**Kick-off: sidewalk food delivery robot**

A fleet integrator wants a small self-driving robot that carries restaurant orders along pavements to the customer's door. The integrator fits each batch to one operator's district with its own livery, maps and driving software, and services the robots there. We expect to build 50 a year.

**Carrying**
- 20 kg of food in a closed compartment of at least 50 litres, where 330 mm pizza boxes lie flat.
- Loading edge no higher than 800 mm.
- A 4 kg order loaded at 75 °C is still above 60 °C after 20 minutes on a 10 °C day.
- The compartment stays locked on the way, opens and closes by itself, and doesn't trap fingers. Staff can get the food out when the power is gone.

**Driving**
- 6 km/h on the level, fully loaded; ramps of 15%; steps of 60 mm, up and down.
- Turns round on a pavement 1.2 m wide.
- Six hours on a charge, driving about half of that time. The depots already have 42 V, 5 A chargers for 36 V batteries.
- Detects people, kerbs and obstacles ahead, beside and behind. A remote operator can see and take over.

**Size**
- At most 750 mm wide, 900 mm long and 950 mm high when closed.
- At most 65 kg empty, so that two people can lift it into a van.

**Safety**
- One control on the robot stops the wheels and the compartment's drive.
- It holds on a 15% ramp, loaded, without power. One person can still roll a dead robot aside.

**Surroundings and service**
- IP54, 0 to 35 °C, outdoors all year.
- Battery, computer and radio can be changed with hand tools, without taking off the outer bodywork.

Processes and suppliers are open.

---

**What the pavement asks**

I budget 50 kg empty, but my tally of pieces runs nearer 55 kg, so loads use 75 kg laden: 736 N, or 184 N per wheel. A 15% ramp pulls back 109 N. For a drop off a step I assume 3.5 kN on one wheel, nearly five times the laden weight.

**Decisions**

1. **Food above, battery below, opening at the top.** A flank door as long as the 526 mm bay would swing half a metre across a 1.2 m pavement. A lid hinged at the front reaches only about 80 mm past the front tyres when raised. The chassis floor is at 172 mm, the electronics deck at 291, the bay floor at 416 and the loading edge at 720.

2. **Four driven wheels that steer by skidding.** Steered wheels would need 43° to turn on the spot (atan 480/520) and would reach about 115 mm inward of their middle planes, through arms and dampers. Skidding costs tyre wear and torque: I estimate 20 to 26 N m at the two hardest-worked wheels, still to be tested.

3. **A planetary stage in each hub.** The 85 x 23 mm motor gives 2.4 N m, 6.7 at peak, so without gears it can't turn the robot. A 17-tooth sun, three planets on fixed pins and a 103-tooth ring in the hub give 103/17 = 6.06. At 93% efficiency the wheel gets 13.5 N m rated and 37.7 peak. The ramp needs 109 N x 0.157 m / 4 = 4.3 N m. Two bearings 97 mm apart straddle the wheel's middle and share the 3.5 kN as 1.8 and 1.7 kN; their static ratings are above 2.5 kN. Power-off brakes hold 4 x 2.5 x 6.06 = 61 N m against the ramp's 17.

4. **Swing arms instead of rigid axles.** Four rigid wheels leave one hanging on uneven paving. Each arm gives 8 mm of droop and 32 of bump. In the drop, at full bump, the damper takes 3.5 kN x 177/73 = 8.5 kN. Its upper eye sits on a 24 mm shaft through both chassis sides, which spares the walls any bending: the nearer one sees at most 8.5 kN x 281/255 = 9.4 kN, or 9.4 kN / (24 x 5 mm) = 78 MPa. The 24 mm thick 6061 arm stays solid because wheel and damper lie on opposite sides and twist it.

5. **A folded, welded aluminium hull.** It has 5 mm sides and a 3 mm floor in 5052. A profile frame would need separate panels to keep splash out. Here the floor also cools the motor drives, and the ends slope up at 50°.

6. **Vacuum-formed shells.** Fifty a year doesn't justify steel injection tools for shells almost 800 mm long, and hand-laid fibreglass takes hours of handwork for each shell. Forming asks for draft (1° on the body, 3° on bay and lid), generous radii and windows routed afterwards. Painted shells are ABS; unpainted ones are ASA, which stands sunlight. Formed walls vary, so joints have a 3 mm adhesive gap and a separate seat that sets height.

7. **A lift-out insulated bay.** Foam is 10 mm on the walls and 20 under the floor and in the lid. At 0.035 W/m K the loss is about 0.55 m² x 3.5 + 0.42 m² x 1.75 = 2.7 W/K. Four kilograms of food (14 kJ/K) would fall from 75 to about 62 °C in 20 minutes, and a cold liner takes the rest of the margin. So each robot comes with an insulated bag for hot orders: 12 mm of foam round 335 x 335 x 200 mm, closed by a flap. The floor rests on two frame rails, 284 mm apart. Counted as a beam, the liner's 2.4 mm floor alone would sag almost 50 mm there under 20 kg, so three aluminium straps, 20 x 5 mm, lie in the foam's underside and reach from rail to rail. Eight screws free the liner, and the computer and radio lie below.

8. **A gooseneck lid on a self-locking screw.** The axis lies inside the body, below the rim, where hinge and drive are sheltered from rain. The 4.8 kg lid needs 15.5 N m; 500 N on a lever of at least 46 mm gives 23. A hinge gearmotor would need its own brake, while the screw holds at any angle.
   - Fingers: the inner panel stays 25 mm off the bay's flange, with a soft seal between. A safety edge cuts closing at 20 N, and closing uses a third of the drive's current.
   - Latch: the claw's ramp draws the lid down 7 mm over 100°. The seal's 74 N needs 74 x 0.007 / 1.75 = 0.3 N m before friction; the servo is rated 0.7.
   - No power: a key opens a lock at the rear, a hex key turns the claw back, and about 70 N lifts the lid against the drive's slip clutch.

9. **Cameras in one black band.** Three depth cameras look ahead and 70° to either side. Five wide-angle cameras cover front, flanks and rear. Eight ultrasonic sensors sit lower, at 331 mm in the light bars, and look past the tyres.

10. **Power and stopping.** The battery holds 36 V x 20 Ah = 720 Wh, which allows 120 W for six hours. Computer, cameras, radio, fans and lamps take about 52 W. Driving adds 36 W for the open brakes and about 40 W of traction, so half-time driving averages 90 W before converter losses. The stop button has two contacts: one cuts the contactor, lid and latch, the other the drives' torque and the current that holds the brakes open. A sprung key switch opens the brakes from a reserve battery: 28.8 Wh / 36 W = 48 minutes.

**Cables**

- Each wheel's 7 mm cable runs through the hollow axle, loops beside the arm and plugs into the hull.
- The safety edge's lead lies flush in a groove of the right gooseneck, so the rubber wiper there passes over it.
- Leads rise between body and bay, at the front for the cameras there and the lid drive, at the rear for latch and stop button.

**Making**

- Laser-cut sheet, folded where needed: hull, hatch, deck, hinge cheeks, latch stand, floor straps.
- Vacuum-formed and routed: belly pan, tub, band, rim, liner, lid.
- Turned or milled: hub parts, posts, swing arms. One arm shape serves all four corners.
- Hobbed: suns, in steel bought quenched and tempered, and planets, which are then case-hardened. The planets' tooth ends are chamfered to find their mates.
- Printed in PA12: light bars and camera housings, which follow curved faces.
- Sawn: rails, legs, cross bars, sleeves.
- Bought: motors, brakes, bearings, dampers, lid actuator, servo, battery, drives, cameras, tyres, and the insulated bag, sewn to size.

**Assembly and service**

1. Weld the hull; fit sockets, fan, drives and damper shafts.
2. Hang arms and dampers.
3. Bond pan and tub; set them on the hull with the deck.
4. Fit the band, then the frame with hinge, lid drive and latch.
5. Build the hubs on the bench and fit them.
6. Fit the rim, the foamed liner and the finished lid, which is screwed to its arms from inside.
7. Raise the battery on its hatch into a blind-mating connector. Turn buttons carry it while the screws are out. Pack and hatch are 114 mm tall and slide out under the hull, which clears 160.

**Check against the brief**

- Payload 20 kg: met at rest on calculation; under 200 N the three floor straps bend 5 x 200 x 284³ / (384 x 70 000 x 625) = 1.4 mm. With all of it spread along one strap, that is about 4 mm and 200 x 284 / (8 x 83) = 85 MPa, where 5052-H32 yields at 160. On bumps: to be tested.
- Volume: met, about 59 litres. Pizza boxes: met, in 368 mm between the side walls at the floor; the box's edges just touch the floor's radius and stand about 0.4 mm up.
- Loading edge: met, 720 mm.
- Hot food: met on calculation in the insulated bag, to be tested. Without the bag it is missed: 62 °C leaves out the heat that warms a cold liner, and 2 kg x 1.4 kJ/kg K x 10 K = 28 kJ already costs the food those 2 °C. The bag loses 0.54 m² x 0.04 / 0.012 = 1.8 W/K. Even if the bay stayed at 10 °C, the food would lose 65 K x (1 - e^(-1.8 x 1200 / 14 000)) = 9 K through the foam, and 0.6 kg x 1.5 kJ/kg K x 32 K = 29 kJ, or 2 K, to the bag itself: about 64 °C remain. The bag is 359 mm wide, between side walls 368 apart, and takes 29 of the 59 litres. Its lower edges are rounded to the floor's 25 mm radius, or it would stand 9 mm up; about 7 mm of foam remain there. It is loose kit, and the model doesn't show it.
- Locking, opening and access without power: met in design. Finger protection: not met behind the bay, where the latch's striker and the lid sensor's steel flag come down to the rim, both lower than the safety edge; elsewhere to be tested. Before release, striker and flag must hang on a sprung plate that gives way upward and cuts the closing as the edge does; its travel and force are to be worked out and tested, and it takes room in the lid. The model still lacks this sprung plate.
- Speed: met, 7.4 km/h at 125 rpm. Ramp: met on torque.
- 60 mm step: at a grip of 0.8 the rear wheels push with 23 N m each, under peak; climb and drop to be tested.
- Turning: met for space, in a circle of about 0.96 m. Torque exceeds the motors' rating for some seconds, and at a grip near 1.1 comes close to their peak.
- Six hours: to be tested. Chargers: met, a socket on the hull takes their 42 V and 5 A to the 36 V battery.
- Detection and remote control: hardware fitted, to be tested with the integrator's software.
- Size: met, 646 wide over the hub caps, 804 long over the stop button, 836 high.
- Mass: met on estimate, 50 to 55 kg.
- Stop and holding: met in design. Rolling aside: the key frees the brakes, but the push it then takes isn't shown; the drag of gears and motors is to be measured.
- IP54: to be tested. Heat: I estimate the computer's case at 57 °C on a 35 °C day, to be tested. Cold and a year outdoors: not shown yet; range and charging at 0 °C and the ageing of seals and bonds need tests.
- Service: met for battery, computer and radio; under the liner, four screws free the tray that holds the last two from below. The front motor drive sits behind a bonded foam bulkhead and is a workshop job.

Still open: in a hard drop I estimate 150 MPa and 1° of twist in the arm, which leaves the tyre only 3 mm from the light bar at full bump. The damper's foot bolt then reaches about 13 kN of the 16.5 at which it yields. Both need a drop test; if the tyre touches, the light bar must be cut back, and if the bolt stretches, it must go up a strength class.

design.py (build123d, millimetres) builds the pieces and their assembly, and ends with product, the parts list, where each made piece names the folder of its shop programs. Its other words: bodies: what moves as one, the first standing still; joins: how the copies of a body hold; joints: a tree, each at 0 in the pose drawn; stops: copies that meet at the end of a range; loops: pins that close a linkage; couples: gears, screws, belts and cables; rolls: how it runs on the floor; springs: their two ends; cables: drawn only; order: each copy with the way it comes from, and how far; show: about six seconds of the product at work; along: threaded on before the wire is fixed; bends: pressed aside as the other moves; carries: the load of its use; yearly: how many are made in a year; spec: the ratings, loads, sizes and flows of such a product; drives: what moves each axis; tools: tool points with their payload. Part 1 of 5:

FILE: design.py
"""Four-wheel sidewalk delivery robot: geared hub motors on swing arms, an insulated bay under a powered lid. The front is at -x."""
import functools
import math

from build123d import *


# ---- Stance
WHEELBASE, TRACK, TYRE_R = 480, 520, 157
ARM_LEN, ARM_DROP = 181, 22  # swing arm, and its angle below level
HULL_Z, BELLY_Z, CREASE_Z, BAND_Z, SKIRT_Z, RIM_Z, LID_Z = 172, 288, 364, 607, 685, 716, 722

# ---- Body in plan: a bowed end with two corners, for the front (-1) and the rear (1)
REACH, HALF = 385, 252
BOW = {-1: 760, 1: 1800}
CORNER = {-1: 125, 1: 82}

# ---- Formed shells; an inset is measured inward from the plan
DRAFT, BOND, GLUE_GAP = 1, 0.2, 3  # wall angle; glue line of small pieces; gap that adhesive fills between two formed shells, each of which has a seat besides
TUB_WALL, PAN_WALL, BAND_WALL, LINER_WALL, SKIN_WALL, PANEL_WALL = 2.7, 3, 2.5, 2.4, 2.3, 2.7
CHINE, CREASE_R, PAN_TOP = 66, 25, 400  # inset at which the tumblehome meets the belly
ARCH_INSET, NOSE_INSET, NOSE_STEP = 12, 19, 51  # lower edge of the tub: over the wheels, at the nose; angle of the step
TONGUE_FRONT, TONGUE_CHIN, TONGUE_REAR, TONGUE_RUNOUT = -143, -110, 99, 215
TONGUE_INSET = 88  # between the wheels the tub wraps under the pan, which sits on it
PAN_HOLE, PAN_SLEEVE = (540, 240), 12  # opening to the hull, and the sleeves that keep the body bolts off the plastic
BAND_LAP, BAND_TOP, BAND_FLANGE = 20, 701, 18
SEAT_LAND = 0.9  # the band sits on a 45 degree chamfer inside this land of the tub's edge
RIM_INSET, RIM_R, RIM_WALL = -7, 15, 2.4
BAY_X, BAY_L, BAY_W, BAY_R, BAY_DRAFT, BAY_FLOOR = 36, 526, 400, 50, 3, 414
BAY_EDGE_R, BAY_FLOOR_R = 7, 25
OPENING_OUT, OPENING_R, BRIM_OUT, BRIM_R = 14, 48, 33, 65  # the rim's opening and the liner's flange, outward from the bay, and their corners
LINER_SEAL, LINER_GAP, LINER_SCREW_OUT, LINER_SCREWS_AT = 3, 2, 26, (150, 90)  # gasket under that flange; nut heads and shims set its squeeze
LID_SKIRT, LID_INSET = 34, -11
DOME = [(1, 1, 0, LID_SKIRT), (0.97, 0.92, 0, 86), (0.65, 0.56, -14, 114), (0.03, 0.03, -33, 114)]  # Bezier poles: share of length and width, shift, height
PANEL_Z = 746  # the lid's inner panel; shut, it leaves a finger's 25 over the liner's flange
GASKET_OUT, GASKET_W, GASKET_T, GASKET_WALL = 12, 20, 30, 1.5  # soft hollow D seal round the bay, squeezed by 4.4
EDGE_W, EDGE_Z, EDGE_SOCKET, EDGE_SOCKET_AT = 9, (719, 740), (8, 12), (-240, 734)  # safety edge inside the lid's skirt, and its socket
FOAM_WALL, FOAM_FLOOR, FOAM_TOP, FOAM_BEND = 10, 20, 713, 36  # a closed box of foam round the liner, from its floor to under its flange
FLOOR_STRAP, FLOOR_STRAPS = (20, 320, 5), [(BAY_X + x, 0) for x in (-165, 0, 165)]  # let into the floor foam's underside; they carry the bay from rail to rail

# ---- Sensors and lamps
DEPTH_Z, DEPTH_WINDOW, DEPTH_ANGLE = 662, (124, 38), 70  # depth cameras; the angle places those in the front corners
DEPTH_CAMERA, DEPTH_SCREWS = (104, 25, 25), 45
DEPTH_SET_BACK = {"front": 4, "corner": 12}
DEPTH_SEAL, DEPTH_SEAL_GAP, DEPTH_BOSS, DEPTH_PLUG, DEPTH_BACK = (66, 22, 2), 1.4, 7, 14, 3  # bosses set the squeeze of the seal behind each camera
POD_Z, POD_WINDOW, POD_SIDE_X, POD_END_Y = 644, (34, 44), -119, 108
POD_CAMERA, POD_DEEP, PANE_T = (24, 24, 15), 22, 2
STOP_Y, FREE_Y, PANEL_HOLE, RELEASE_HOLE = 100, -160, 22.5, 16.5  # stop button, brake release and the lock over the latch's release, in the rear of the band
BAR_Z, BAR_H, BAR_T = 331, 26, 10  # light bars
BAR_END = {-1: 255, 1: 238}
LAMP, LAMP_Y, BAR_POCKET = (50, 13), 85, 4.5
SONAR_D, SONAR_L, SONAR_Y, SONAR_ANGLE, SONAR_TILT = 16, 10, 40, 30, 5  # they look past the tyres, and a little above level
NACELLE_D, NACELLE_L = 21, 24  # round each sonar
LEAD_HOLE = 10  # in the pan, behind each lamp and sonar

# ---- From the data sheets of the pivot bush and the deck's grommet
PIVOT_BORE = 25  # shaft diameter
PIVOT_OD = 28  # housing bore
PIVOT_L = 11.5  # length in all, flange included
PIVOT_FLANGE = 35  # flange diameter
PIVOT_WALL = 1.5  # wall and flange thickness
PIVOT_CH = 0.6  # length of the 20 degree lead-in outside
DECK_GROMMET_HOLE = 12  # hole in the panel
DECK_GROMMET_T = 3  # panel thickness
DECK_GROMMET_BORE = 8  # bore, for the cable
DECK_GROMMET_OD = 16  # flange diameter
DECK_GROMMET_F = 2  # flange thickness, each side
DECK_GROMMET_H = 7  # height over all
DECK_GROMMET_SKIN = 0  # skin that closes the bore at the outer face, 0 if open

# ---- Hull
SHEET, BEND_R = 3, 3  # sheet of hull floor, deck and frame plates
DEBURR = 0.3  # chamfer that is milled on the open edges of the hull and of the wheels' spokes; it isn't drawn
HULL_HALF, SIDE_T, SIDE_BEND_R, FLANGE_Y, FLANGE_X = 130, 5, 7.5, 162, 250
FLOOR_END, NOSE_ANGLE, NOSE_LEN = 205, 50, 148
FRAME_Y, LEG_X, MID_BOLT_X = 152, 232, 30  # the eight body bolts
HATCH, HATCH_HOLE, HATCH_SEAL, HATCH_GAP, HATCH_SPACER = (160, 244), (112, 208), 3, 2, 10  # spacers set the gasket's squeeze
HATCH_HOLE_R = 8
HATCH_SCREWS = [(x, y) for x in (-69, 69) for y in (-105, 0, 105)]
BATTERY, BATTERY_SCREWS = (104, 200, 108), (70, 150)
DOCK, DOCK_X, DOCK_NOSE = (20, 70, 12), 41, (12, 36, 8)  # connector under the deck that the battery rises onto
DRIVE, DRIVE_X, DRIVE_SCREWS = (90, 150, 30), 146, (70, 130)
MOTOR_AT, SWITCH_AT, SOCKET_AT, BRANCH_FUSE_AT, SPEAKER_AT = (25, 45), (100, 0), (100, -45), (100, -90), (100, 0)  # up the sloping ends and across them
SOCKET_HOLE, GLAND_HOLE = 16.2, 20.3  # for M16 and M20
VENT_AT, VENT, BULKHEAD_X = (82, 76), (84, 84, 8), -99  # air comes in at the front slope, is sent over the deck by a bulkhead, and leaves at the rear slope
FAN = dict(side=80, deep=25, pitch=71.5, flange=4, duct=76.4, hub=35, struts=4)
COMPUTER_FAN = dict(side=50, deep=15, pitch=40, flange=7.5, duct=47.2, hub=25, struts=3)
DRAIN_HOLE, DRAINS = 12, [(-150, 100), (150, -100)]
TURN_BUTTON, TURN_BUTTONS = (22, 12, 3), [(-92, 50), (92, -50)]  # reach, width, thickness; they carry the battery while its hatch's screws are out

# ---- Suspension
POST_D, CROSS_D, PILOT_D = 46, 30, 18
ARM_IN, ARM_OUT, ARM_EYE_R = -83, -59, 21  # faces of the arm, from the wheel's middle plane
JOURNAL_FILLET = 1  # at the shoulder of the pivot post, inside the bend of the bush's flange
DAMPER_AT, DAMPER_LEN, DAMPER_LEAN = 130, 105, 33
DAMPER_DROOP, DAMPER_BUMP, BUMP_RUBBER = 3.5, 13.5, 5  # stroke out and in from where the empty robot stands, and the part of it that squeezes the rubber
DAMPER_EYE_D, DAMPER_EYE_W, DAMPER_PIN, DAMPER_SHAFT_D = 20, 10, 12, 24
DAMPER_SPIGOT, DAMPER_SPIGOT_L = 14, 4  # takes the post's shear
DAMPER_BASE_D, DAMPER_BASE_H = 36, 6  # the post's base on the arm takes its bending
SET_COLLAR = (40, 16)  # DIN 705, for the shaft that carries the upper eyes of a left and a right damper
SPRING_D, SPRING_WIRE, SPRING_COILS, SPRING_FREE, SPRING_FITTED, SPRING_Z = 33, 4.5, 5, 64, 59, 23  # 36 N/mm; as fitted it carries the empty robot

# ---- Wheel and hub; z runs outward along the axle from the wheel's middle plane
RIM_LIP_R, RIM_HALF, BEAD_R, BEAD_HALF, WELL_R, WELL_HALF = 109, 18, 101.5, 14, 96, 6  # ETRTO 203 bead seat
HUMP_H, BEAD_TOE = 0.7, 9  # humps keep the tubeless beads on their seats
SPOKES, SPOKE_W, SPOKE_GAP, FORK_R, FORK_ANGLE, SPOKE_TURN = 5, 5, 6, 73, 42, {-1: 44, 1: 66}
WINDOW_R, WEB_IN, WEB_OUT, VALVE_HOLE = 93, -8, 12, 8.5
VALVE_SPOT, VALVE_SPOT_R, VALVE_FLAT_R, BONDED_SEAL = 15, 95.5, 92.6, (8.7, 14, 1)  # spot face in the well for the bonded seal, and a flat under the rim for the valve
HUB_R, HUB_BORE_R, SPIGOT_R, BOSS_R, BOSS_Z, LAND_Z, CAP_R = 56.5, 48.5, 50, 36.5, 60, 32, 16
TIE_R, TIES, RING_SCREW_R, TIE_Z = 53.5, 8, 45.4, -12
MODULE, SUN_TEETH, PLANET_TEETH, RING_TEETH, BACKLASH, TOOTH_LEAD = 0.8, 17, 43, 103, 0.08, 0.8
PLANET_R, PLANET_Z, PLANET_W, RING_Z, RING_W = MODULE * (SUN_TEETH + PLANET_TEETH) / 2, 17.25, 10, 18, 10
SUN_Z, SUN_W = 17.5, 9.5
STATOR_R, STATOR_Z, STACK, GAP_R, ROTOR_BORE_R, COIL_H = 42.5, -19, 23, 32, 25.5, 6  # frameless motor 85 x 23
CAN_R, CAN_FLOOR, CAN_BACK, CAN_TOP, CAN_SCREW_R = 47.5, -29, -39, 12.5, 44.8
PLATE_R, PLATE_Z, PLATE_RIM, PLATE_TOP, PLATE_SCREWS = 48, 11, 15, 17, 8
CARRIER_R, CARRIER_Z, CARRIER_TOP, CARRIER_POST_R, CARRIER_POST_D, PIN_D = 34, 27.5, 32, 27.5, 12, 6
BRAKE_R, BRAKE_L, BRAKE_SCREW_R = 22.5, 30, 18.5
FLANGE_R, FLANGE_IN, FLANGE_OUT, FLANGE_SCREW_R, AXLE_BORE, AXLE_END = 26, -42, -38, 20, 9, -107
CHANNEL_R, CHANNEL_W, CHANNEL_Z, CHANNEL_HOLE = 34, 12, -35, 10  # way of the motor leads
AXLE_KEY, AXLE_KEY_Z, AXLE_KEY_SUNK = (5, 5, 16), (ARM_IN + ARM_OUT) / 2, 3  # DIN 6885
SHAFT_KEY, SHAFT_KEY_Z, SHAFT_KEY_SUNK = (2, 2, 25), -4, 1.2  # DIN 6885
INNER_BEARING_Z, OUTER_BEARING_Z, TAIL_BEARING_Z, SUN_BEARING_Z, SEAL_Z = -50, 46, -33, 10, -55
WAVE_H = 1  # a wave washer of this working height pushes the floating tail bearing, and through the rotor the sun bearing; it is drawn as the ring that it fills
SHIM = 0.5  # behind the outboard bearing; it is picked to leave the wheel 0.05 to 0.1 of end play

# ---- Deck and frame
DECK, DECK_Z = (560, 336), BELLY_Z + PAN_WALL
PROFILE, LEG_LEN, RAIL_END, CORE_D = 20, 80, 336, 4.2
DECK_TOP = DECK_Z + SHEET
RAIL_Z = DECK_TOP + LEG_LEN + PROFILE / 2
WELL, WELL_X, WELL_CORNER, GROMMET_X = (50, 110), 165, 12, -246  # cable ways through the deck
AIR_WAY, AIR_WAY_X = (86, 200), -147  # window in the deck, ahead of the bulkhead
TRAY, TRAY_X, TRAY_T, MOUNT_H, MOUNTS = (270, 250), -85, 2, 15, (250, 230)
TRAY_TOP = DECK_TOP + MOUNT_H + TRAY_T
COMPUTER, COMPUTER_AT, COMPUTER_SCREWS = (110, 100, 48), (-145, -52), (90, 80)
RADIO, RADIO_AT, RADIO_SCREWS = (90, 74, 25), (-145, 62), (70, 54)
BOARD, BOARD_AT, BOARD_SCREWS, BOARD_T, BOARD_R, STANDOFF_H = (100, 180), (-18, 0), (90, 170), 1.6, 3, 10
BOARD_PLUGS = {"BAR1": (-36, -72), "EDGE": (-36, -50), "HOST": (-36, -30), "FAN": (-36, -14), "SOUND": (-36, 10), "LID": (-36, 28), "LATCH": (-36, 54), "BAR2": (-36, 72),
               "BAR3": (36, -72), "COIL": (36, -38), "DRIVES": (36, -22), "SHUT": (36, -5), "FREE": (36, 8), "STOP": (36, 24), "24V": (36, 38), "RESERVE": (36, 50), "BAR4": (36, 72)}
CONVERTER, CONVERTER_AT, CONVERTER_SCREWS = (74, 74, 32), (100, 86), (56, 56)
CONTACTOR_AT, FUSE_AT, RESERVE_AT, PAIR_SCREWS = (200, -95), (200, 95), (235, 0), 54
AERIAL, AERIAL_AT = (50, 14), (343, 125)  # under the rim, where mostly plastic lies between it and the sky

# ---- Lid hinge, drive and latch; the lid's pieces are drawn shut
HINGE_X, HINGE_Z, LID_OPEN, LID_RANGE = -352, 664, 28, 70
CHEEK_Y, CHEEK_X, CHEEK_FLANGE, CHEEK_BOLTS = FRAME_Y - PROFILE / 2 - SHEET, (-336, -272), 171, (-325, -285)
NECK_T, NECK_R, NECK_W, NECK_LEG, CRANK = 8, 84, 20, -38, 60  # gooseneck arms
HINGE_PIN_D, PIN_SPIGOT, PIN_FLANGE, PIN_FLANGE_T, STOP_ALONG = 8, 10, 16, 3, 40  # pins in the cheeks: the hinge's, and those that the open lid's arms stop on
NECK_Y = CHEEK_Y - PIN_FLANGE_T - 1 - NECK_T
HEAD_X, HEAD_L, HEAD_H, HEAD_Z, HEAD_SCREWS = -288, 36, 20, 733, 20
STRINGER_X, STRINGER_KNEE, STRINGER_H = (-345, 365), -200, (20, 14)  # bars inside the lid: ends, start of the taper, heights
STRINGER_FIXED, STRINGER_SLIDING, SLIDE_HOLE = (-325, -259), (-130, 30, 190, 345), 10  # the panel is screwed tight by the hinge; further on it slides 2 either way as it warms and cools
GROOVE, GROOVE_END = 3, 48  # in the right gooseneck, for the safety edge's lead
BAR_D, EYE_D, EYE_W, EYE_BUSH, FOOT_X, FOOT_Z = 16, 26, 16, 18, -300, 442  # cross bars and the actuator's foot
ACTUATOR_SHUT, ACTUATOR_STROKE = 183, 75
COVER_X, COVER_Y, COVER_T, COVER_SCREW_Y, NOTCH_X = (-355, -262), (116, 170), 2, 159, -305
NECK_SLOT_X, NECK_SLOT_W, NECK_SEAL_T, NECK_WIPE = (-349, -268), 14, 1.5, 0.3  # slots in the rim for the goosenecks, and their seals
STAND_HALF, STAND_WAIST, STAND_FLANGE, STAND_SCREW = 60, 560, 366, (357, 40)
SERVO, SERVO_OFFSET, SERVO_SCREWS, HORN_TOP, HORN_T, HORN_R = (20, 40.4), 10.1, (10, 49.5), 16, 4, 7  # standard-size servo
LATCH_Z, LATCH_SWING, CLAW_T, CLAW_R, CLAW_W = 668, 125, 4, 22.5, 11
CLAW_ROOT, CLAW_FULL, CLAW_TIP, CLAW_RISE = 55, 100, 200, 7  # angles along the hook, and how far its ramp draws the lid down
CLAW_HUB_D, CLAW_HUB_L, KEEPER_Y, KEEPER_W, KEEPER_T, KEEPER_OFF = 8, 12, 42, 18, 8, 21  # the claw's own bearing
STRIKER_X = RAIL_END + SHEET + HORN_TOP + CLAW_T / 2
STRIKER_T, STRIKER_W, STRIKER_END, STRIKER_FOOT, STRIKER_SCREWS, STRIKER_WINDOW = 3, 20, 684, 35, (-11, -27), (12, 15)
STRIKER_SLOT, SLOT_SEAL_T, NUT_PLATE_T = (STRIKER_W + 6, 10), 0.5, 5
LID_SENSOR, SENSOR_Y, SENSOR_TOP, SENSOR_GAP = (30, 30, 52), -85, 713, 5  # it looks up through the rim at a steel flag on the lid
SENSOR_SCREWS, SENSOR_SCREW_Z, SENSOR_TRIM = 18, 675, 3  # slots let it be set this much lower
FLAG_T, FLAG_W, FLAG_FOOT, FLAG_SCREWS = 2, 36, 23, 16
RIM_UNDER, LINER_TOP = RIM_Z - RIM_WALL, RIM_Z + LINER_GAP + LINER_WALL

PITCH = {2.5: 0.45, 3: 0.5, 4: 0.7, 5: 0.8, 6: 1, 8: 1.25, 10: 1.5}
CLEAR = {2.5: 2.7, 3: 3.4, 4: 4.5, 5: 5.5, 6: 6.6, 8: 9, 10: 11}
CLINCH = {4: (5.4, 7.9, 2), 5: (6.4, 8.7, 2), 6: (8.7, 11, 4)}  # shank, body, height
UP = (Align.CENTER, Align.CENTER, Align.MIN)
DOWN = (Align.CENTER, Align.CENTER, Align.MAX)
SIDES = (-1, 1)


# ==== Geometry helpers

def sin(a):
    return math.sin(math.radians(a))


def cos(a):
    return math.cos(math.radians(a))


def tan(a):
    return math.tan(math.radians(a))


def polar(r, a):
    return Vector(r * cos(a), r * sin(a))


def circle_of(r, count, start=0):
    return [(r * cos(start + k * 360 / count), r * sin(start + k * 360 / count)) for k in range(count)]


def corners(size, at=(0, 0)):
    return [(at[0] + i * size[0] / 2, at[1] + j * size[1] / 2) for i in SIDES for j in SIDES]


def flank(y):
    """The plane at y whose sketch reads (x, z); it extrudes toward -y."""
    return Plane.XZ.offset(-y)


def broken(rows):
    """The points of an outline whose rows are (r, z) or (r, z, chamfer)."""
    points = []
    for k, row in enumerate(rows):
        here = Vector(row[:2])
        for other in (rows[k - 1], rows[(k + 1) % len(rows)]) if len(row) > 2 else ():
            points.append(here + (Vector(other[:2]) - here).normalized() * row[2])
        points += [here] * (len(row) == 2)
    return [(p.X, p.Y) for p in points]


def spin(rows, mode=Mode.ADD):
    """Revolves a half section about z."""
    with BuildSketch(Plane.XZ) as half:
        Polygon(*broken(rows), align=None)
    revolve(half.sketch, Axis.Z, mode=mode)


def bore(d, z0, z1, points=((0, 0),)):
    with Locations(*[(x, y, (z0 + z1) / 2) for x, y in points]):
        Cylinder(d / 2, abs(z1 - z0), mode=Mode.SUBTRACT)


def boss(d, z0, z1, points=((0, 0),)):
    with Locations(*[(x, y, (z0 + z1) / 2) for x, y in points]):
        Cylinder(d / 2, abs(z1 - z0))


def blind_thread(d, z, depth, points=((0, 0),)):
    """Tapped from z over depth (negative: downward), drilled three pitches deeper."""
    bore(d, z, z + depth, points)
    bore(d - PITCH[d], z, z + depth + math.copysign(3 * PITCH[d], depth), points)


def countersink(d, z, way, points):
    """For an ISO 10642 head that lies flush at z and points along way."""
    with Locations(*[Location((x, y, z), (0 if way > 0 else 180, 0, 0)) for x, y in points]):
        Cone(1.12 * d, d / 2, 0.62 * d, align=UP, mode=Mode.SUBTRACT)


def shifted(rows, by):
    """A line of rows (u, v) or (u, v, corner radius), moved to its left."""
    points = [Vector(row[:2]) for row in rows]
    ways = [(b - a).normalized() for a, b in zip(points, points[1:])]
    moved = []
    for row, point, before, after in zip(rows, points, ways[:1] + ways, ways + ways[-1:]):
        p = point + Vector(0, 0, 1).cross(before + after) * (by / (1 + before.dot(after)))
        moved.append((p.X, p.Y, *[r - math.copysign(1, before.cross(after).Z) * by for r in row[2:]]))
    return moved


def rounded_line(rows, plane=Plane.XY):
    with BuildLine() as line:
        if len(rows) > 2:
            FilletPolyline(*[row[:2] for row in rows], radius=[row[2] for row in rows[1:-1]])
        else:
            Line(*rows)
    return plane * line.wire()


def strip(rows, thickness, plane):
    """The section of bent sheet that lies to the left of rows."""
    other = shifted(rows, thickness)
    ends = [Edge.make_line(rows[k][:2], other[k][:2]) for k in (0, -1)]
    return plane * Face(Wire([*rounded_line(rows).edges(), *rounded_line(other).edges(), *ends]))


def corner_of(end):
    """Centre of that end's corner on the +y side, and the angle at which it meets the bow."""
    angle = math.degrees(math.asin((HALF - CORNER[end]) / (BOW[end] - CORNER[end])))
    return Vector(REACH - BOW[end] + (BOW[end] - CORNER[end]) * cos(angle), HALF - CORNER[end]), angle


def plan(inset=0):
    """The body's outline, anticlockwise from the rear end of the -y side."""
    ends = []
    for end in (1, -1):
        centre, angle = corner_of(end)
        side = [centre + polar(CORNER[end] - inset, a) for a in (90, (90 + angle) / 2, angle)]
        ends.append([p * end for p in [*[Vector(p.X, -p.Y) for p in side], Vector(REACH - inset, 0), *side[::-1]]])
    edges = []
    for here, there in (ends, ends[::-1]):
        edges += [Edge.make_three_point_arc(*here[k:k + 3]) for k in (0, 2, 4)] + [Edge.make_line(here[-1], there[0])]
    return Wire(edges)


def bay_plan(inset=0):
    """The bay's outline, anticlockwise from the rear end of the -y side."""
    centres = [Vector(BAY_X + i * (BAY_L / 2 - BAY_R), j * (BAY_W / 2 - BAY_R)) for i, j in ((1, -1), (1, 1), (-1, 1), (-1, -1))]
    arcs = [[c + polar(BAY_R - inset, 90 * k - 90 + a) for a in (0, 45, 90)] for k, c in enumerate(centres)]
    return Wire([e for a, b in zip(arcs, arcs[1:] + arcs[:1]) for e in (Edge.make_three_point_arc(*a), Edge.make_line(a[-1], b[0]))])


def swept(rows, outline):
    """The faces of a side, given as rows (inset, z, corner radius), swept round an outline."""
    path = outline()
    return Shell.sweep(rounded_line(rows, Plane(path.position_at(0), x_dir=(0, 1, 0), z_dir=(1, 0, 0))), path).faces()


def level(row, outline):
    return Pos(0, 0, row[1]) * outline(row[0])


def sewn(*faces):
    return Solid(Shell(faces)).fix().clean()


def bowl(rows, outline=plan):
    return sewn(*swept(rows, outline), *[Face(level(row, outline)) for row in (rows[0], rows[-1])])


def formed(rows, wall, outline=plan):
    """A formed sheet that lies under a face, which is given from its edge to the flat in its middle."""
    under = shifted(rows, -wall)
    sides = [face for side in (rows, under, [rows[0], under[0]]) for face in swept(side, outline)]
    return sewn(*sides, *[Face(level(side[-1], outline)) for side in (rows, under)])


def facing(point, normal):
    """A place whose z points along normal and whose x is level."""
    return Plane(point, x_dir=Vector(0, 0, 1).cross(Vector(normal)), z_dir=normal).location


def on_bow(end, y, inset, z):
    angle = math.degrees(math.asin(y / BOW[end]))
    p = Vector(REACH - BOW[end], 0) + polar(BOW[end] - inset, angle)
    return facing((end * p.X, p.Y, z), (end * cos(angle), sin(angle), 0))


def on_corner(end, side, angle, inset, z):
    p = corner_of(end)[0] + polar(CORNER[end] - inset, angle)
    return facing((end * p.X, side * p.Y, z), (end * cos(angle), side * sin(angle), 0))


def on_slope(end, up, y):
    """A place on the outside of the hull's sloping end."""
    return facing((end * (FLOOR_END + up * cos(NOSE_ANGLE)), y, HULL_Z + up * sin(NOSE_ANGLE)), (end * sin(NOSE_ANGLE), 0, -cos(NOSE_ANGLE)))


def along(point, way):
    """A place whose z points along way: a screw's head looks that way."""
    return Plane(point, z_dir=way).location


# ==== Body shells

def wall_inset(z):
    """Inset of the upright wall of tub and band."""
    return (BAND_Z - z) * tan(DRAFT)


def lap_inset(z):
    """Inset of the band's foot, inside the tub."""
    return wall_inset(z) + TUB_WALL + GLUE_GAP


TUMBLE = math.degrees(math.atan2(CHINE - wall_inset(CREASE_Z), CREASE_Z - BELLY_Z))  # of the belly's slope, from upright
PAN_OFFSET = TUB_WALL + GLUE_GAP
FLAT_INSET = CORNER[1] - 2  # where a swept floor hands over to a flat one


def belly_inset(z, offset=0):
    """Inset of the slope that lies offset inside the tub's."""
    return CHINE - (z - BELLY_Z) * tan(TUMBLE) + offset / cos(TUMBLE)


def shell_rows(offset, floor, top):
    """The side of a bowl that lies offset inside the tub's face."""
    slope = shifted([(CHINE, BELLY_Z), (wall_inset(CREASE_Z), CREASE_Z, CREASE_R), (wall_inset(top), top)], -offset)
    return [(FLAT_INSET, floor), (belly_inset(floor, offset), floor, 8), slope[1], (slope[2][0], top)]


def band_rows(top):
    foot, upper = BAND_Z - BAND_LAP, BAND_Z + SEAT_LAND
    lower = upper - TUB_WALL - GLUE_GAP
    joggle = [(inset, upper - inset, r) for inset, r in ((lap_inset(lower), 3), (wall_inset(upper), 3))]
    return [(2 * BAND_FLANGE, foot), (lap_inset(foot), foot, 6), *joggle, (wall_inset(top), top)]


def hollowed(rows, wall, outline=plan):
    """A bowl of one wall, open at the top."""
    inner = shifted(rows, -wall)
    return bowl(rows, outline).cut(bowl([*inner[:-1], (inner[-1][0], rows[-1][1] + 1)], outline))


def tub_opening():
    """What is routed out of the tub's bottom: it leaves the nose, and a tongue between the wheels on each side."""
    with BuildSketch() as opening:
        add(Face(plan(ARCH_INSET)))
        nose = [corner_of(-1)[0] + polar(r, NOSE_STEP) for r in (0, 2 * CORNER[-1])]
        Polygon(*[(-p.X, p.Y) for p in nose], *[(-p.X, -p.Y) for p in nose[::-1]], align=None, mode=Mode.SUBTRACT)
        add(Face(plan(NOSE_INSET)))
        for side in SIDES:
            edge, root = side * (HALF - TONGUE_INSET), side * (HALF - ARCH_INSET + 8)
            add(Face(Wire.make_polygon([(TONGUE_FRONT, root), (TONGUE_CHIN, edge), (TONGUE_REAR, edge), (TONGUE_RUNOUT, root)][::side])), mode=Mode.SUBTRACT)
        marks = opening.vertices().filter_by(lambda v: abs(abs(v.Y) - HALF + ARCH_INSET) < 0.01)
        fillet(marks.filter_by(lambda v: TONGUE_FRONT < v.X < TONGUE_CHIN), 14)
        fillet(opening.vertices().filter_by(lambda v: abs(abs(v.Y) - HALF + ARCH_INSET) < 0.01 and TONGUE_REAR < v.X < TONGUE_RUNOUT), 90)
        fillet(opening.vertices().filter_by(lambda v: v.X < -nose[0].X - 1 and abs(v.Y) > nose[0].Y + 50), 3.2)
    return opening.sketch


def make_tub():
    with BuildPart() as tub:
        add(hollowed(shell_rows(0, BELLY_Z - TUB_WALL, BAND_Z), TUB_WALL))
        extrude(Pos(0, 0, BELLY_Z - 5) * tub_opening(), CREASE_Z - BELLY_Z + 20, dir=(0, 0, 1), mode=Mode.SUBTRACT)
        add(bowl([(SEAT_LAND - z, BAND_Z + z) for z in (-TUB_WALL, 0.5)]), mode=Mode.SUBTRACT)  # the band's seat
    return tub.part


def bar_places(end, side):
    """Lamp and two sonars of one light bar, on the pan's outer face: the lamp is square to it, the sonars look ahead."""
    inset = belly_inset(BAR_Z, PAN_OFFSET)
    sonars = [on_bow(end, side * SONAR_Y, inset, BAR_Z), on_corner(end, side, SONAR_ANGLE, inset, BAR_Z)]
    return [on_bow(end, side * LAMP_Y, inset, BAR_Z) * Rot(TUMBLE, 0, 0), *[place * Rot(-SONAR_TILT, 0, 0) for place in sonars]]


LAMP_SEAT, SONAR_SEAT = Pos(0, 0, BAR_T - BAR_POCKET), Pos(0, 0, NACELLE_L - SONAR_L)
BODY_BOLTS = [(i * x, j * FRAME_Y) for x in (LEG_X, MID_BOLT_X) for i in SIDES for j in SIDES]
LEAD_HOLES = [tuple((p * Pos(0, 0, -PAN_WALL / 2)).position)[:2] for end in SIDES for side in SIDES for p in bar_places(end, side)]


def make_belly_pan():
    with BuildPart() as pan:
        add(hollowed(shell_rows(PAN_OFFSET, BELLY_Z, PAN_TOP), PAN_WALL))
        with BuildSketch(Plane.XY.offset(BELLY_Z)):
            RectangleRounded(*PAN_HOLE, 20)
            with Locations(*BODY_BOLTS):
                Circle(PAN_SLEEVE / 2 + 0.5)
        extrude(amount=PAN_WALL, mode=Mode.SUBTRACT)
        bore(LEAD_HOLE, BELLY_Z, CREASE_Z, LEAD_HOLES)
    return pan.part


DEPTH_PLACES = [on_bow(-1, 0, wall_inset(DEPTH_Z), DEPTH_Z), *[on_corner(-1, side, DEPTH_ANGLE, wall_inset(DEPTH_Z), DEPTH_Z) for side in SIDES]]
POD_PLACES = [*[on_bow(-1, side * POD_END_Y, wall_inset(POD_Z), POD_Z) for side in SIDES],
              *[facing((POD_SIDE_X, side * (HALF - wall_inset(POD_Z)), POD_Z), (0, side, 0)) for side in SIDES],
              on_bow(1, -POD_END_Y, wall_inset(POD_Z), POD_Z)]  # the rear one
STOP_PLACE, FREE_PLACE = [on_bow(1, y, wall_inset(POD_Z), POD_Z) for y in (STOP_Y, FREE_Y)]
RELEASE_PLACE = on_bow(1, 0, wall_inset(LATCH_Z), LATCH_Z)
POD_CORNER = 9


def make_band():
    with BuildPart() as band:
        add(hollowed(band_rows(BAND_TOP), BAND_WALL))
        extrude(Face(Pos(0, 0, BAND_Z - BAND_LAP) * plan(BAND_FLANGE)), 10, dir=(0, 0, 1), mode=Mode.SUBTRACT)
        with BuildSketch(*DEPTH_PLACES):
            SlotOverall(*DEPTH_WINDOW)
        with BuildSketch(*POD_PLACES):
            RectangleRounded(*POD_WINDOW, POD_CORNER)
        with BuildSketch(STOP_PLACE, FREE_PLACE):
            Circle(PANEL_HOLE / 2)
        with BuildSketch(RELEASE_PLACE):
            Circle(RELEASE_HOLE / 2)
        extrude(amount=25, both=True, mode=Mode.SUBTRACT)
    return band.part


def rim_rows(foot=SKIRT_Z):
    """The outside of the rim."""
    return [(RIM_INSET + (foot - SKIRT_Z) * tan(BAY_DRAFT), foot), (RIM_INSET + (RIM_Z - SKIRT_Z) * tan(BAY_DRAFT), RIM_Z, RIM_R), (2 * RIM_R, RIM_Z)]


def bay_rows():
    """The top of the liner's flange before it is trimmed, and the inside of the bay."""
    floor = BAY_FLOOR + LINER_WALL
    return [(-BRIM_OUT - 10, LINER_TOP), (0, LINER_TOP, BAY_EDGE_R), ((LINER_TOP - floor) * tan(BAY_DRAFT), floor, BAY_FLOOR_R), (BAY_R - 3, floor)]


def round_bay(out, radius):
    """A rounded rectangle that lies out from the bay's mouth."""
    with BuildSketch() as outline:
        with Locations((BAY_X, 0)):
            RectangleRounded(BAY_L + 2 * out, BAY_W + 2 * out, radius)
    return outline.sketch


NECK_MIDDLE = NECK_Y + NECK_T / 2
COVER_SCREWS = [(x, side * COVER_SCREW_Y) for x in CHEEK_BOLTS for side in SIDES]
STAND_SCREWS = [(STAND_SCREW[0], side * STAND_SCREW[1]) for side in SIDES]
LINER_SCREWS = corners((2 * LINER_SCREWS_AT[0], BAY_W + 2 * LINER_SCREW_OUT), (BAY_X, 0)) + corners((BAY_L + 2 * LINER_SCREW_OUT, 2 * LINER_SCREWS_AT[1]), (BAY_X, 0))
RIVET_NUT_HOLE, RIVET_NUT_HEAD = 6, (9, 1)


def rim_openings():
    """Slots for the goosenecks and the striker, and the screw holes"""
    with BuildSketch() as openings:
        with Locations(*[(sum(NECK_SLOT_X) / 2, side * NECK_MIDDLE) for side in SIDES]):
            RectangleRounded(NECK_SLOT_X[1] - NECK_SLOT_X[0], NECK_SLOT_W, 3)
        with Locations((STRIKER_X, 0)):
            RectangleRounded(*STRIKER_SLOT, 3)
        with Locations(*COVER_SCREWS, *STAND_SCREWS):
            Circle(2.5)
    return openings.sketch


def make_rim():  # stays on the frame with the hinge's seals; its opening is the way to the electrics
    with BuildPart() as rim:
        add(bowl(rim_rows()))
        add(bowl(shifted(rim_rows(SKIRT_Z - 2), -RIM_WALL)), mode=Mode.SUBTRACT)
        for openings in (rim_openings(), round_bay(OPENING_OUT, OPENING_R)):
            extrude(Pos(0, 0, RIM_UNDER - 1) * openings, 5, mode=Mode.SUBTRACT)
        bore(RIVET_NUT_HOLE, RIM_UNDER, RIM_Z, LINER_SCREWS)
    return rim.part


def make_liner():  # with the lid up and eight screws out, it lifts straight out with its foam
    with BuildPart() as liner:
        add(formed(bay_rows(), LINER_WALL, bay_plan))
        extrude(Pos(0, 0, BAY_FLOOR - 1) * round_bay(BRIM_OUT, BRIM_R), LINER_TOP - BAY_FLOOR + 2, mode=Mode.INTERSECT)
        bore(CLEAR[5], LINER_TOP - LINER_WALL, LINER_TOP, LINER_SCREWS)
    return liner.part


def make_liner_gasket():
    with BuildPart() as gasket:
        with BuildSketch():
            add(round_bay(BRIM_OUT + 1, BRIM_R + 1))
            add(round_bay(OPENING_OUT, OPENING_R), mode=Mode.SUBTRACT)
        extrude(amount=LINER_SEAL)
        bore(RIVET_NUT_HEAD[0] + 0.5, 0, LINER_SEAL, LINER_SCREWS)
    return gasket.part


def skirt_inset(z):
    return LID_INSET + (z - LID_Z) * tan(BAY_DRAFT)


PANEL_BRIM, PANEL_TOP = LID_Z + PANEL_WALL, PANEL_Z + PANEL_WALL


def lid_form(wall=0, foot=PANEL_BRIM + BOND):
    """The solid that lies wall inside the lid's outer face: a skirt, and a dome of eight patches over it."""
    sink = 1 - wall / DOME[-1][3]
    skirt = [(skirt_inset(foot) + wall, foot), (skirt_inset(LID_Z + LID_SKIRT) + wall, LID_Z + LID_SKIRT * sink)]
    patches = []
    for edge in plan(skirt[1][0]).edges():
        weight = cos((edge % 0).get_angle(edge % 1) / 2)
        poles = [edge @ 0, edge @ 0 + (edge % 0) * ((edge @ 1 - edge @ 0).length / 2 / weight), edge @ 1]
        net = [[(p.X * long + shift, p.Y * wide, LID_Z + high * sink) for p in poles] for long, wide, shift, high in DOME]
        patches.append(Face.make_bezier_surface(net, [[1, weight, 1]] * len(DOME)))
    crown = Face(Wire([patch.edges().sort_by(Axis.Z)[-1] for patch in patches]))
    return sewn(Face(level(skirt[0], plan)), *swept(skirt, plan), *patches, crown)


def make_lid_skin():
    with BuildPart() as skin:
        add(lid_form())
        add(lid_form(SKIN_WALL, LID_Z - 2), mode=Mode.SUBTRACT)
    return skin.part


def panel_rows():
    """The top of the lid panel: a brim on which the skin's edge sits, and a wall that is bonded inside the skirt."""
    inset = SKIN_WALL + GLUE_GAP
    return [(LID_INSET, PANEL_BRIM), (skirt_inset(PANEL_BRIM) + inset, PANEL_BRIM, 2.5), (skirt_inset(PANEL_TOP) + inset, PANEL_TOP, 6.5), (15, PANEL_TOP)]


STRINGER_Y = NECK_Y - NECK_T / 2
SENSOR_X = RAIL_END + SHEET + LID_SENSOR[0] / 2
FLAG_WEB = SENSOR_Y + LID_SENSOR[1] / 2 + 2 * FLAG_T
STRIKER_HOLES = [(STRIKER_X, y) for y in STRIKER_SCREWS]
FLAG_HOLES = [(STRIKER_X + i * FLAG_SCREWS / 2, FLAG_WEB + FLAG_FOOT - 8) for i in SIDES]
FIXED_HOLES, SLIDING_HOLES = [[(x, side * STRINGER_Y) for side in SIDES for x in places] for places in (STRINGER_FIXED, STRINGER_SLIDING)]


def lug_slots():
    """The stringers' lugs come down through these, in a bead of soft sealant."""
    with BuildSketch() as slots:
        with Locations(*[(HEAD_X, side * STRINGER_Y) for side in SIDES]):
            RectangleRounded(HEAD_L + 4, NECK_T + 2, 3.2)
    return slots.sketch


def make_lid_panel():
    with BuildPart() as panel:
        add(formed(panel_rows(), PANEL_WALL))
        extrude(Pos(0, 0, PANEL_Z) * lug_slots(), PANEL_WALL, mode=Mode.SUBTRACT)
        bore(CLEAR[4], PANEL_Z, PANEL_TOP, STRIKER_HOLES + FLAG_HOLES + FIXED_HOLES)
        bore(SLIDE_HOLE, PANEL_Z, PANEL_TOP, SLIDING_HOLES)
    return panel.part


def make_slot_seal():  # its slit closes the striker's slot against rain while the lid is up
    length, width = STRIKER_SLOT
    with BuildPart() as seal:
        with BuildSketch():
            RectangleRounded(length + 10, width + 12, 4)
            Rectangle(length - 1, SLOT_SEAL_T, mode=Mode.SUBTRACT)
            with GridLocations(length - 1, 0, 2, 1):
                Rectangle(SLOT_SEAL_T, width - 2, mode=Mode.SUBTRACT)
        extrude(amount=SLOT_SEAL_T)
    return seal.part


FOAM_FOOT, FOAM_LEAN = BAY_FLOOR + 0.5, tan(BAY_DRAFT)
FOAM_H, FOAM_MID = FOAM_TOP - FOAM_FOOT, (FOAM_TOP + FOAM_FOOT) / 2
CORNER_SWEEP = Vector(1, 0, -FOAM_LEAN).get_angle(Vector(0, 1, -FOAM_LEAN))


def liner_out(z):
    """How far the liner's outer face lies out from the bay's mouth at that height."""
    return LINER_WALL / cos(BAY_DRAFT) - (LINER_TOP - z) * FOAM_LEAN


def make_floor_foam():
    with BuildPart() as foam:
        with BuildSketch():
            add(round_bay(liner_out(BAY_FLOOR) + FOAM_WALL, FOAM_BEND + FOAM_WALL))
            with Locations(*BODY_BOLTS[:4]):
                Circle(11, mode=Mode.SUBTRACT)  # round the rail screws
        extrude(amount=FOAM_FLOOR)
        with Locations(*[(x, y, 0) for x, y in FLOOR_STRAPS]):
            Box(FLOOR_STRAP[0] + 1, FLOOR_STRAP[1] + 1, FLOOR_STRAP[2], align=UP, mode=Mode.SUBTRACT)
    return foam.part


def make_floor_strap():
    with BuildPart() as strap:
        Box(*FLOOR_STRAP, align=UP)
    return strap.part


def wall_foam(length):  # lies on a leaning wall of the liner, between two corner pieces
    foot, top = [length / 2 + liner_out(z) - FOAM_BEND * cos(BAY_DRAFT) for z in (FOAM_FOOT, FOAM_TOP)]
    half = FOAM_H / cos(BAY_DRAFT) / 2
    with BuildPart() as foam:
        with BuildSketch():
            Polygon((-foot, -half), (foot, -half), (top, half), (-top, half), align=None)
        extrude(amount=FOAM_WALL)
    return foam.part


def make_side_foam():
    return wall_foam(BAY_L)


def make_end_foam():
    return wall_foam(BAY_W)


def make_corner_foam():  # bent about z
    with BuildPart() as foam:
        with BuildSketch(Plane.XZ):
            with Locations((FOAM_BEND + FOAM_WALL / 2, 0)):
                Rectangle(FOAM_WALL, FOAM_H)
        revolve(axis=Axis.Z, revolution_arc=CORNER_SWEEP)
    return foam.part


LID_FOAM_W = BAY_W / 2 - NECK_Y - 1


def lid_foam(width):
    with BuildPart() as foam:
        with BuildSketch():
            RectangleRounded(BAY_L, width, 10)
        extrude(amount=FOAM_FLOOR)
    return foam.part


def make_lid_foam():  # between the stringers
    return lid_foam(2 * (NECK_Y - NECK_T - 1))


def make_lid_side_foam():
    return lid_foam(LID_FOAM_W)


def cover_outline():
    """Lies over the gooseneck on the +y side; turned over, it serves the other."""
    with BuildSketch() as outline:
        with Locations((sum(COVER_X) / 2, sum(COVER_Y) / 2)):
            RectangleRounded(COVER_X[1] - COVER_X[0], COVER_Y[1] - COVER_Y[0], 8)
        with Locations(*[p for p in COVER_SCREWS if p[1] > 0]):
            Circle(CLEAR[4] / 2, mode=Mode.SUBTRACT)
    return outline.sketch


def make_hinge_cover():
    with BuildPart() as cover:
        with BuildSketch():
            add(cover_outline())
            with Locations((NOTCH_X, NECK_MIDDLE)):
                Rectangle(50, NECK_T + 3, align=(Align.MIN, Align.CENTER), mode=Mode.SUBTRACT)
        extrude(amount=COVER_T / 2, both=True)
    return cover.part


def make_neck_seal():  # wipes the gooseneck, whose section is the same here at every angle; the slit in front lets it on and off, and the cover holds that shut
    front, rear = [HINGE_X + math.sqrt((NECK_R + i * NECK_W / 2) ** 2 - (RIM_Z + NECK_SEAL_T / 2 - HINGE_Z) ** 2) for i in SIDES]
    with BuildPart() as seal:
        with BuildSketch():
            add(cover_outline())
            with Locations(((front + rear) / 2, NECK_MIDDLE)):
                Rectangle(rear - front + 2 * NECK_WIPE, NECK_T - 2 * NECK_WIPE, mode=Mode.SUBTRACT)
                Rectangle(COVER_X[1] - COVER_X[0], BOND, align=(Align.MAX, Align.CENTER), mode=Mode.SUBTRACT)
        extrude(amount=NECK_SEAL_T / 2, both=True)
    return seal.part


# ==== Printed light bars and camera housings

def light_bar(end, side):
    low, high = BAR_Z - BAR_H, BAR_Z + BAR_H
    lamp, *sonars = bar_places(end, side)
    with BuildPart() as bar:
        add(bowl([(belly_inset(z, PAN_OFFSET - BAR_T), z) for z in (low, high)]))
        with BuildSketch(flank(side * BOND)):
            with Locations((end * (BAR_END[end] + REACH / 2), BAR_Z)):
                SlotOverall(REACH, BAR_H)
        extrude(amount=-side * HALF, mode=Mode.INTERSECT)
        with BuildSketch(*sonars):
            Circle(NACELLE_D / 2)
        extrude(amount=NACELLE_L, both=True)
        add(bowl([(belly_inset(z, PAN_OFFSET - BOND), z) for z in (low - 1, high + 1)]), mode=Mode.SUBTRACT)
        with BuildSketch(lamp * LAMP_SEAT):
            SlotOverall(LAMP[0] + 0.4, LAMP[1] + 0.4)
        with BuildSketch(*[place * SONAR_SEAT for place in sonars]):
            Circle(SONAR_D / 2 + 0.2)
        extrude(amount=SONAR_L, mode=Mode.SUBTRACT)
        with Locations(lamp, *sonars):
            Cylinder(2.5, 2 * NACELLE_L, mode=Mode.SUBTRACT)
    return bar.part


def make_front_left_light_bar():
    return light_bar(-1, -1)


def make_front_right_light_bar():
    return light_bar(-1, 1)


def make_rear_left_light_bar():
    return light_bar(1, -1)


def make_rear_right_light_bar():
    return light_bar(1, 1)


DEPTH_HOLES = [(i * DEPTH_SCREWS / 2, 0) for i in SIDES]


def depth_housing(place, set_back):
    """Fills the band's window at that place; z points outward."""
    def curved(inset):
        return place.inverse() * bowl([(wall_inset(z) + inset, z) for z in (DEPTH_Z - 40, DEPTH_Z + 40)])
    wide, high, deep = DEPTH_CAMERA
    back = set_back + deep + DEPTH_SEAL_GAP
    with BuildPart() as housing:
        with BuildSketch():
            SlotOverall(DEPTH_WINDOW[0] + 10, DEPTH_WINDOW[1] + 10)  # flange, bonded inside the band
        extrude(amount=-back)
        add(curved(BAND_WALL + BOND), mode=Mode.INTERSECT)
        add(curved(BAND_WALL + BOND + 2.5), mode=Mode.SUBTRACT)
        with BuildPart() as plug:
            with BuildSketch(Plane.XY.offset(2)):
                SlotOverall(DEPTH_WINDOW[0] - 2 * BOND, DEPTH_WINDOW[1] - 2 * BOND)
            extrude(amount=-set_back - 16)
            with BuildSketch():
                SlotOverall(wide + 6, high + 6)
            extrude(amount=-back - DEPTH_BACK)
            add(curved(0), mode=Mode.INTERSECT)
        with BuildSketch(Plane.XY.offset(2)):
            SlotOverall(wide + 12, high + 7)
        extrude(amount=-set_back - 6, mode=Mode.SUBTRACT)
        with BuildSketch():
            SlotOverall(wide + 0.6, high + 0.6)
        extrude(amount=-back, mode=Mode.SUBTRACT)
        boss(DEPTH_BOSS, -back, DEPTH_SEAL_GAP - back, DEPTH_HOLES)
        bore(CLEAR[3], DEPTH_SEAL_GAP - back, -back - DEPTH_BACK, DEPTH_HOLES)
        bore(DEPTH_PLUG, -back, -back - DEPTH_BACK)
    return housing.part


def make_camera_seal():  # keeps rain from a depth camera's plug and screws
    with BuildPart() as seal:
        with BuildSketch():
            SlotOverall(*DEPTH_SEAL[:2])
        extrude(amount=DEPTH_SEAL[2])
        bore(DEPTH_BOSS + 0.4, 0, DEPTH_SEAL[2], DEPTH_HOLES)
        bore(DEPTH_PLUG, 0, DEPTH_SEAL[2])
    return seal.part


def make_front_camera_housing():
    return depth_housing(DEPTH_PLACES[0], DEPTH_SET_BACK["front"])


def make_left_camera_housing():
    return depth_housing(DEPTH_PLACES[1], DEPTH_SET_BACK["corner"])


def make_right_camera_housing():
    return depth_housing(DEPTH_PLACES[2], DEPTH_SET_BACK["corner"])


PANE = (POD_WINDOW[0] - 4, POD_WINDOW[1] - 4)

def make_camera_pod():
    with BuildPart() as pod:
        with BuildSketch():
            RectangleRounded(POD_WINDOW[0] - 2 * BOND, POD_WINDOW[1] - 2 * BOND, POD_CORNER)
        extrude(amount=-BAND_WALL - 2)
        with BuildSketch(Plane.XY.offset(-BAND_WALL - 0.3)):
            RectangleRounded(POD_WINDOW[0] + 8, POD_WINDOW[1] + 10, 5)  # flange, bonded inside the band
        extrude(amount=-2.5)
        Box(POD_CAMERA[0] + 5, POD_CAMERA[1] + 5, POD_DEEP, align=DOWN)
        with BuildSketch():
            RectangleRounded(PANE[0] + 2 * BOND, PANE[1] + 2 * BOND, POD_CORNER - 2)
        extrude(amount=-PANE_T, mode=Mode.SUBTRACT)
        with Locations((0, 0, -POD_DEEP)):
            Box(POD_CAMERA[0] + 0.4, POD_CAMERA[1] + 0.4, POD_CAMERA[2], align=UP, mode=Mode.SUBTRACT)
        bore(16, 0, -POD_DEEP)
    return pod.part


def make_camera_pane():
    with BuildPart() as pane:
        with BuildSketch():
            RectangleRounded(*PANE, POD_CORNER - 2)
        extrude(amount=PANE_T)
    return pane.part


# ==== Hull

AXLE = Vector(WHEELBASE / 2, TYRE_R)  # points of a rear corner in (x, z)
PIVOT = AXLE - polar(ARM_LEN, -ARM_DROP)
DAMPER_FOOT = PIVOT + polar(DAMPER_AT, -ARM_DROP)
DAMPER_TOP = DAMPER_FOOT + polar(DAMPER_LEN, 90 + DAMPER_LEAN)
ARM_Y = TRACK / 2 + ARM_IN
DAMPER_Y = (HULL_HALF + ARM_Y) / 2
INNER_HALF = HULL_HALF - SIDE_T
MOTOR_SOCKETS = [on_slope(end, MOTOR_AT[0], side * MOTOR_AT[1]) for end in SIDES for side in SIDES]
SWITCH_PLACE, SOCKET_PLACE, BRANCH_FUSE_PLACE = [on_slope(1, *spot) for spot in (SWITCH_AT, SOCKET_AT, BRANCH_FUSE_AT)]
SPEAKER_PLACE = on_slope(-1, *SPEAKER_AT)
VENTS = [on_slope(end, *VENT_AT) for end in SIDES]
M16_PLACES = [SOCKET_PLACE, BRANCH_FUSE_PLACE]
FAN_HOLES, COMPUTER_FAN_HOLES = [corners([fan["pitch"]] * 2) for fan in (FAN, COMPUTER_FAN)]
SPEAKER_HOLE, SPEAKER_HOLES = 3, [(0, 0), *circle_of(7, 6), *circle_of(14, 12)]
DRIVE_HOLES = [p for end in SIDES for p in corners(DRIVE_SCREWS, (end * DRIVE_X, 0))]


def make_hull_floor():
    tip = Vector(FLOOR_END, HULL_Z) + polar(NOSE_LEN, NOSE_ANGLE)
    rows = [(-tip.X, tip.Y), *[(end * FLOOR_END, HULL_Z, BEND_R + SHEET) for end in SIDES], (tip.X, tip.Y)]
    with BuildPart() as floor:
        extrude(strip(rows, SHEET, Plane.XZ), INNER_HALF, both=True)
        with BuildSketch(Plane.XY.offset(HULL_Z)):
            RectangleRounded(*HATCH_HOLE, HATCH_HOLE_R)
        with BuildSketch(*M16_PLACES):
            Circle(SOCKET_HOLE / 2)
        with BuildSketch(*MOTOR_SOCKETS):
            Circle(GLAND_HOLE / 2)
        with BuildSketch(*VENTS):
            Circle(FAN["duct"] / 2)
            with Locations(*FAN_HOLES):
                Circle(CLEAR[4] / 2)
        with BuildSketch(SWITCH_PLACE):
            Circle(PANEL_HOLE / 2)
        with BuildSketch(SPEAKER_PLACE):
            with Locations(*SPEAKER_HOLES):
                Circle(SPEAKER_HOLE / 2)
        extrude(amount=SHEET, both=True, mode=Mode.SUBTRACT)
        bore(CLINCH[5][0], HULL_Z, HULL_Z + SHEET, HATCH_SCREWS + TURN_BUTTONS)
        bore(DRAIN_HOLE, HULL_Z, HULL_Z + SHEET, DRAINS)
        bore(CLEAR[4], HULL_Z, HULL_Z + SHEET, DRIVE_HOLES)
    return floor.part


def nose_x(z):
    return FLOOR_END + (z - HULL_Z) / tan(NOSE_ANGLE)


SIDE_KNEE = BELLY_Z - SIDE_T - SIDE_BEND_R - 3


def bent_hull_side():
    """The one on the +y side; its flange carries the body."""
    knee, tip = SIDE_KNEE, nose_x(SIDE_KNEE)
    with BuildPart() as side:
        with BuildSketch(flank(HULL_HALF)) as web:
            Polygon((-FLOOR_END, HULL_Z), (FLOOR_END, HULL_Z), (tip, knee), (-tip, knee), align=None)
            fillet(web.vertices().group_by(Axis.Y)[0], BEND_R + SHEET)
            with Locations(*[(end * PIVOT.X, PIVOT.Y) for end in SIDES]):
                Circle(PILOT_D / 2, mode=Mode.SUBTRACT)
        extrude(amount=SIDE_T)
        extrude(strip([(HULL_HALF, knee), (HULL_HALF, BELLY_Z - SIDE_T, SIDE_BEND_R), (FLANGE_Y, BELLY_Z - SIDE_T)], SIDE_T, Plane.YZ), FLANGE_X, both=True)
    return side.part


def make_hull_side():
    with BuildPart() as side:
        add(bent_hull_side())
        with BuildSketch(flank(HULL_HALF + 1)):  # reamed in line through the welded hull
            with Locations(*[(end * DAMPER_TOP.X, DAMPER_TOP.Y) for end in SIDES]):
                Circle(DAMPER_SHAFT_D / 2)
        extrude(amount=SIDE_T + 1, mode=Mode.SUBTRACT)
        bore(CLEAR[6], BELLY_Z - SIDE_T, BELLY_Z, [p for p in BODY_BOLTS if p[1] > 0])
    return side.part


def make_hull_corner():  # closes the hull's side beyond the flange, up to the belly
    top = BELLY_Z - 0.5
    with BuildPart() as plate:
        with BuildSketch():
            Polygon((FLANGE_X, SIDE_KNEE), (nose_x(SIDE_KNEE), SIDE_KNEE), (nose_x(top), top), (FLANGE_X, top), align=None)
        extrude(amount=SIDE_T)
    return plate.part


def make_battery_hatch():
    with BuildPart() as hatch:
        with BuildSketch():
            RectangleRounded(*HATCH, 10)
        extrude(amount=SHEET)
        bore(CLEAR[5], 0, SHEET, HATCH_SCREWS + corners(BATTERY_SCREWS))
    return hatch.part


def make_hatch_gasket():
    with BuildPart() as gasket:
        with BuildSketch():
            RectangleRounded(*HATCH, 10)
            RectangleRounded(*HATCH_HOLE, HATCH_HOLE_R, mode=Mode.SUBTRACT)
        extrude(amount=HATCH_SEAL)
        bore(HATCH_SPACER, 0, HATCH_SEAL, HATCH_SCREWS)
    return gasket.part


BESIDE_PACK = BATTERY[1] / 2 + 13
PACK_LEADS = [(-BESIDE_PACK + 5, 248), (-BESIDE_PACK - 5, 255), (BESIDE_PACK, 243)]  # y and z of plus, minus and CAN


def make_bulkhead():  # lying flat; the leads along the battery are pressed into its slots
    floor = HULL_Z + SHEET
    half = [(INNER_HALF, floor), (INNER_HALF, BELLY_Z), (PAN_HOLE[1] / 2 - 0.5, BELLY_Z), (PAN_HOLE[1] / 2 - 0.5, DECK_Z)]
    with BuildPart() as bulkhead:
        with BuildSketch():
            Polygon(*half, *[(-y, z) for y, z in half[::-1]], align=None)
            for y, z in PACK_LEADS:
                SlotCenterPoint((math.copysign(INNER_HALF, y), z), (y - math.copysign(3, y), z), 5.5, mode=Mode.SUBTRACT)
            with Locations((TURN_BUTTONS[0][1], floor)):
                Rectangle(12, 10, mode=Mode.SUBTRACT)  # over a turn button's nut
        extrude(amount=FOAM_WALL)
    return bulkhead.part


CROSS_THREAD = 22
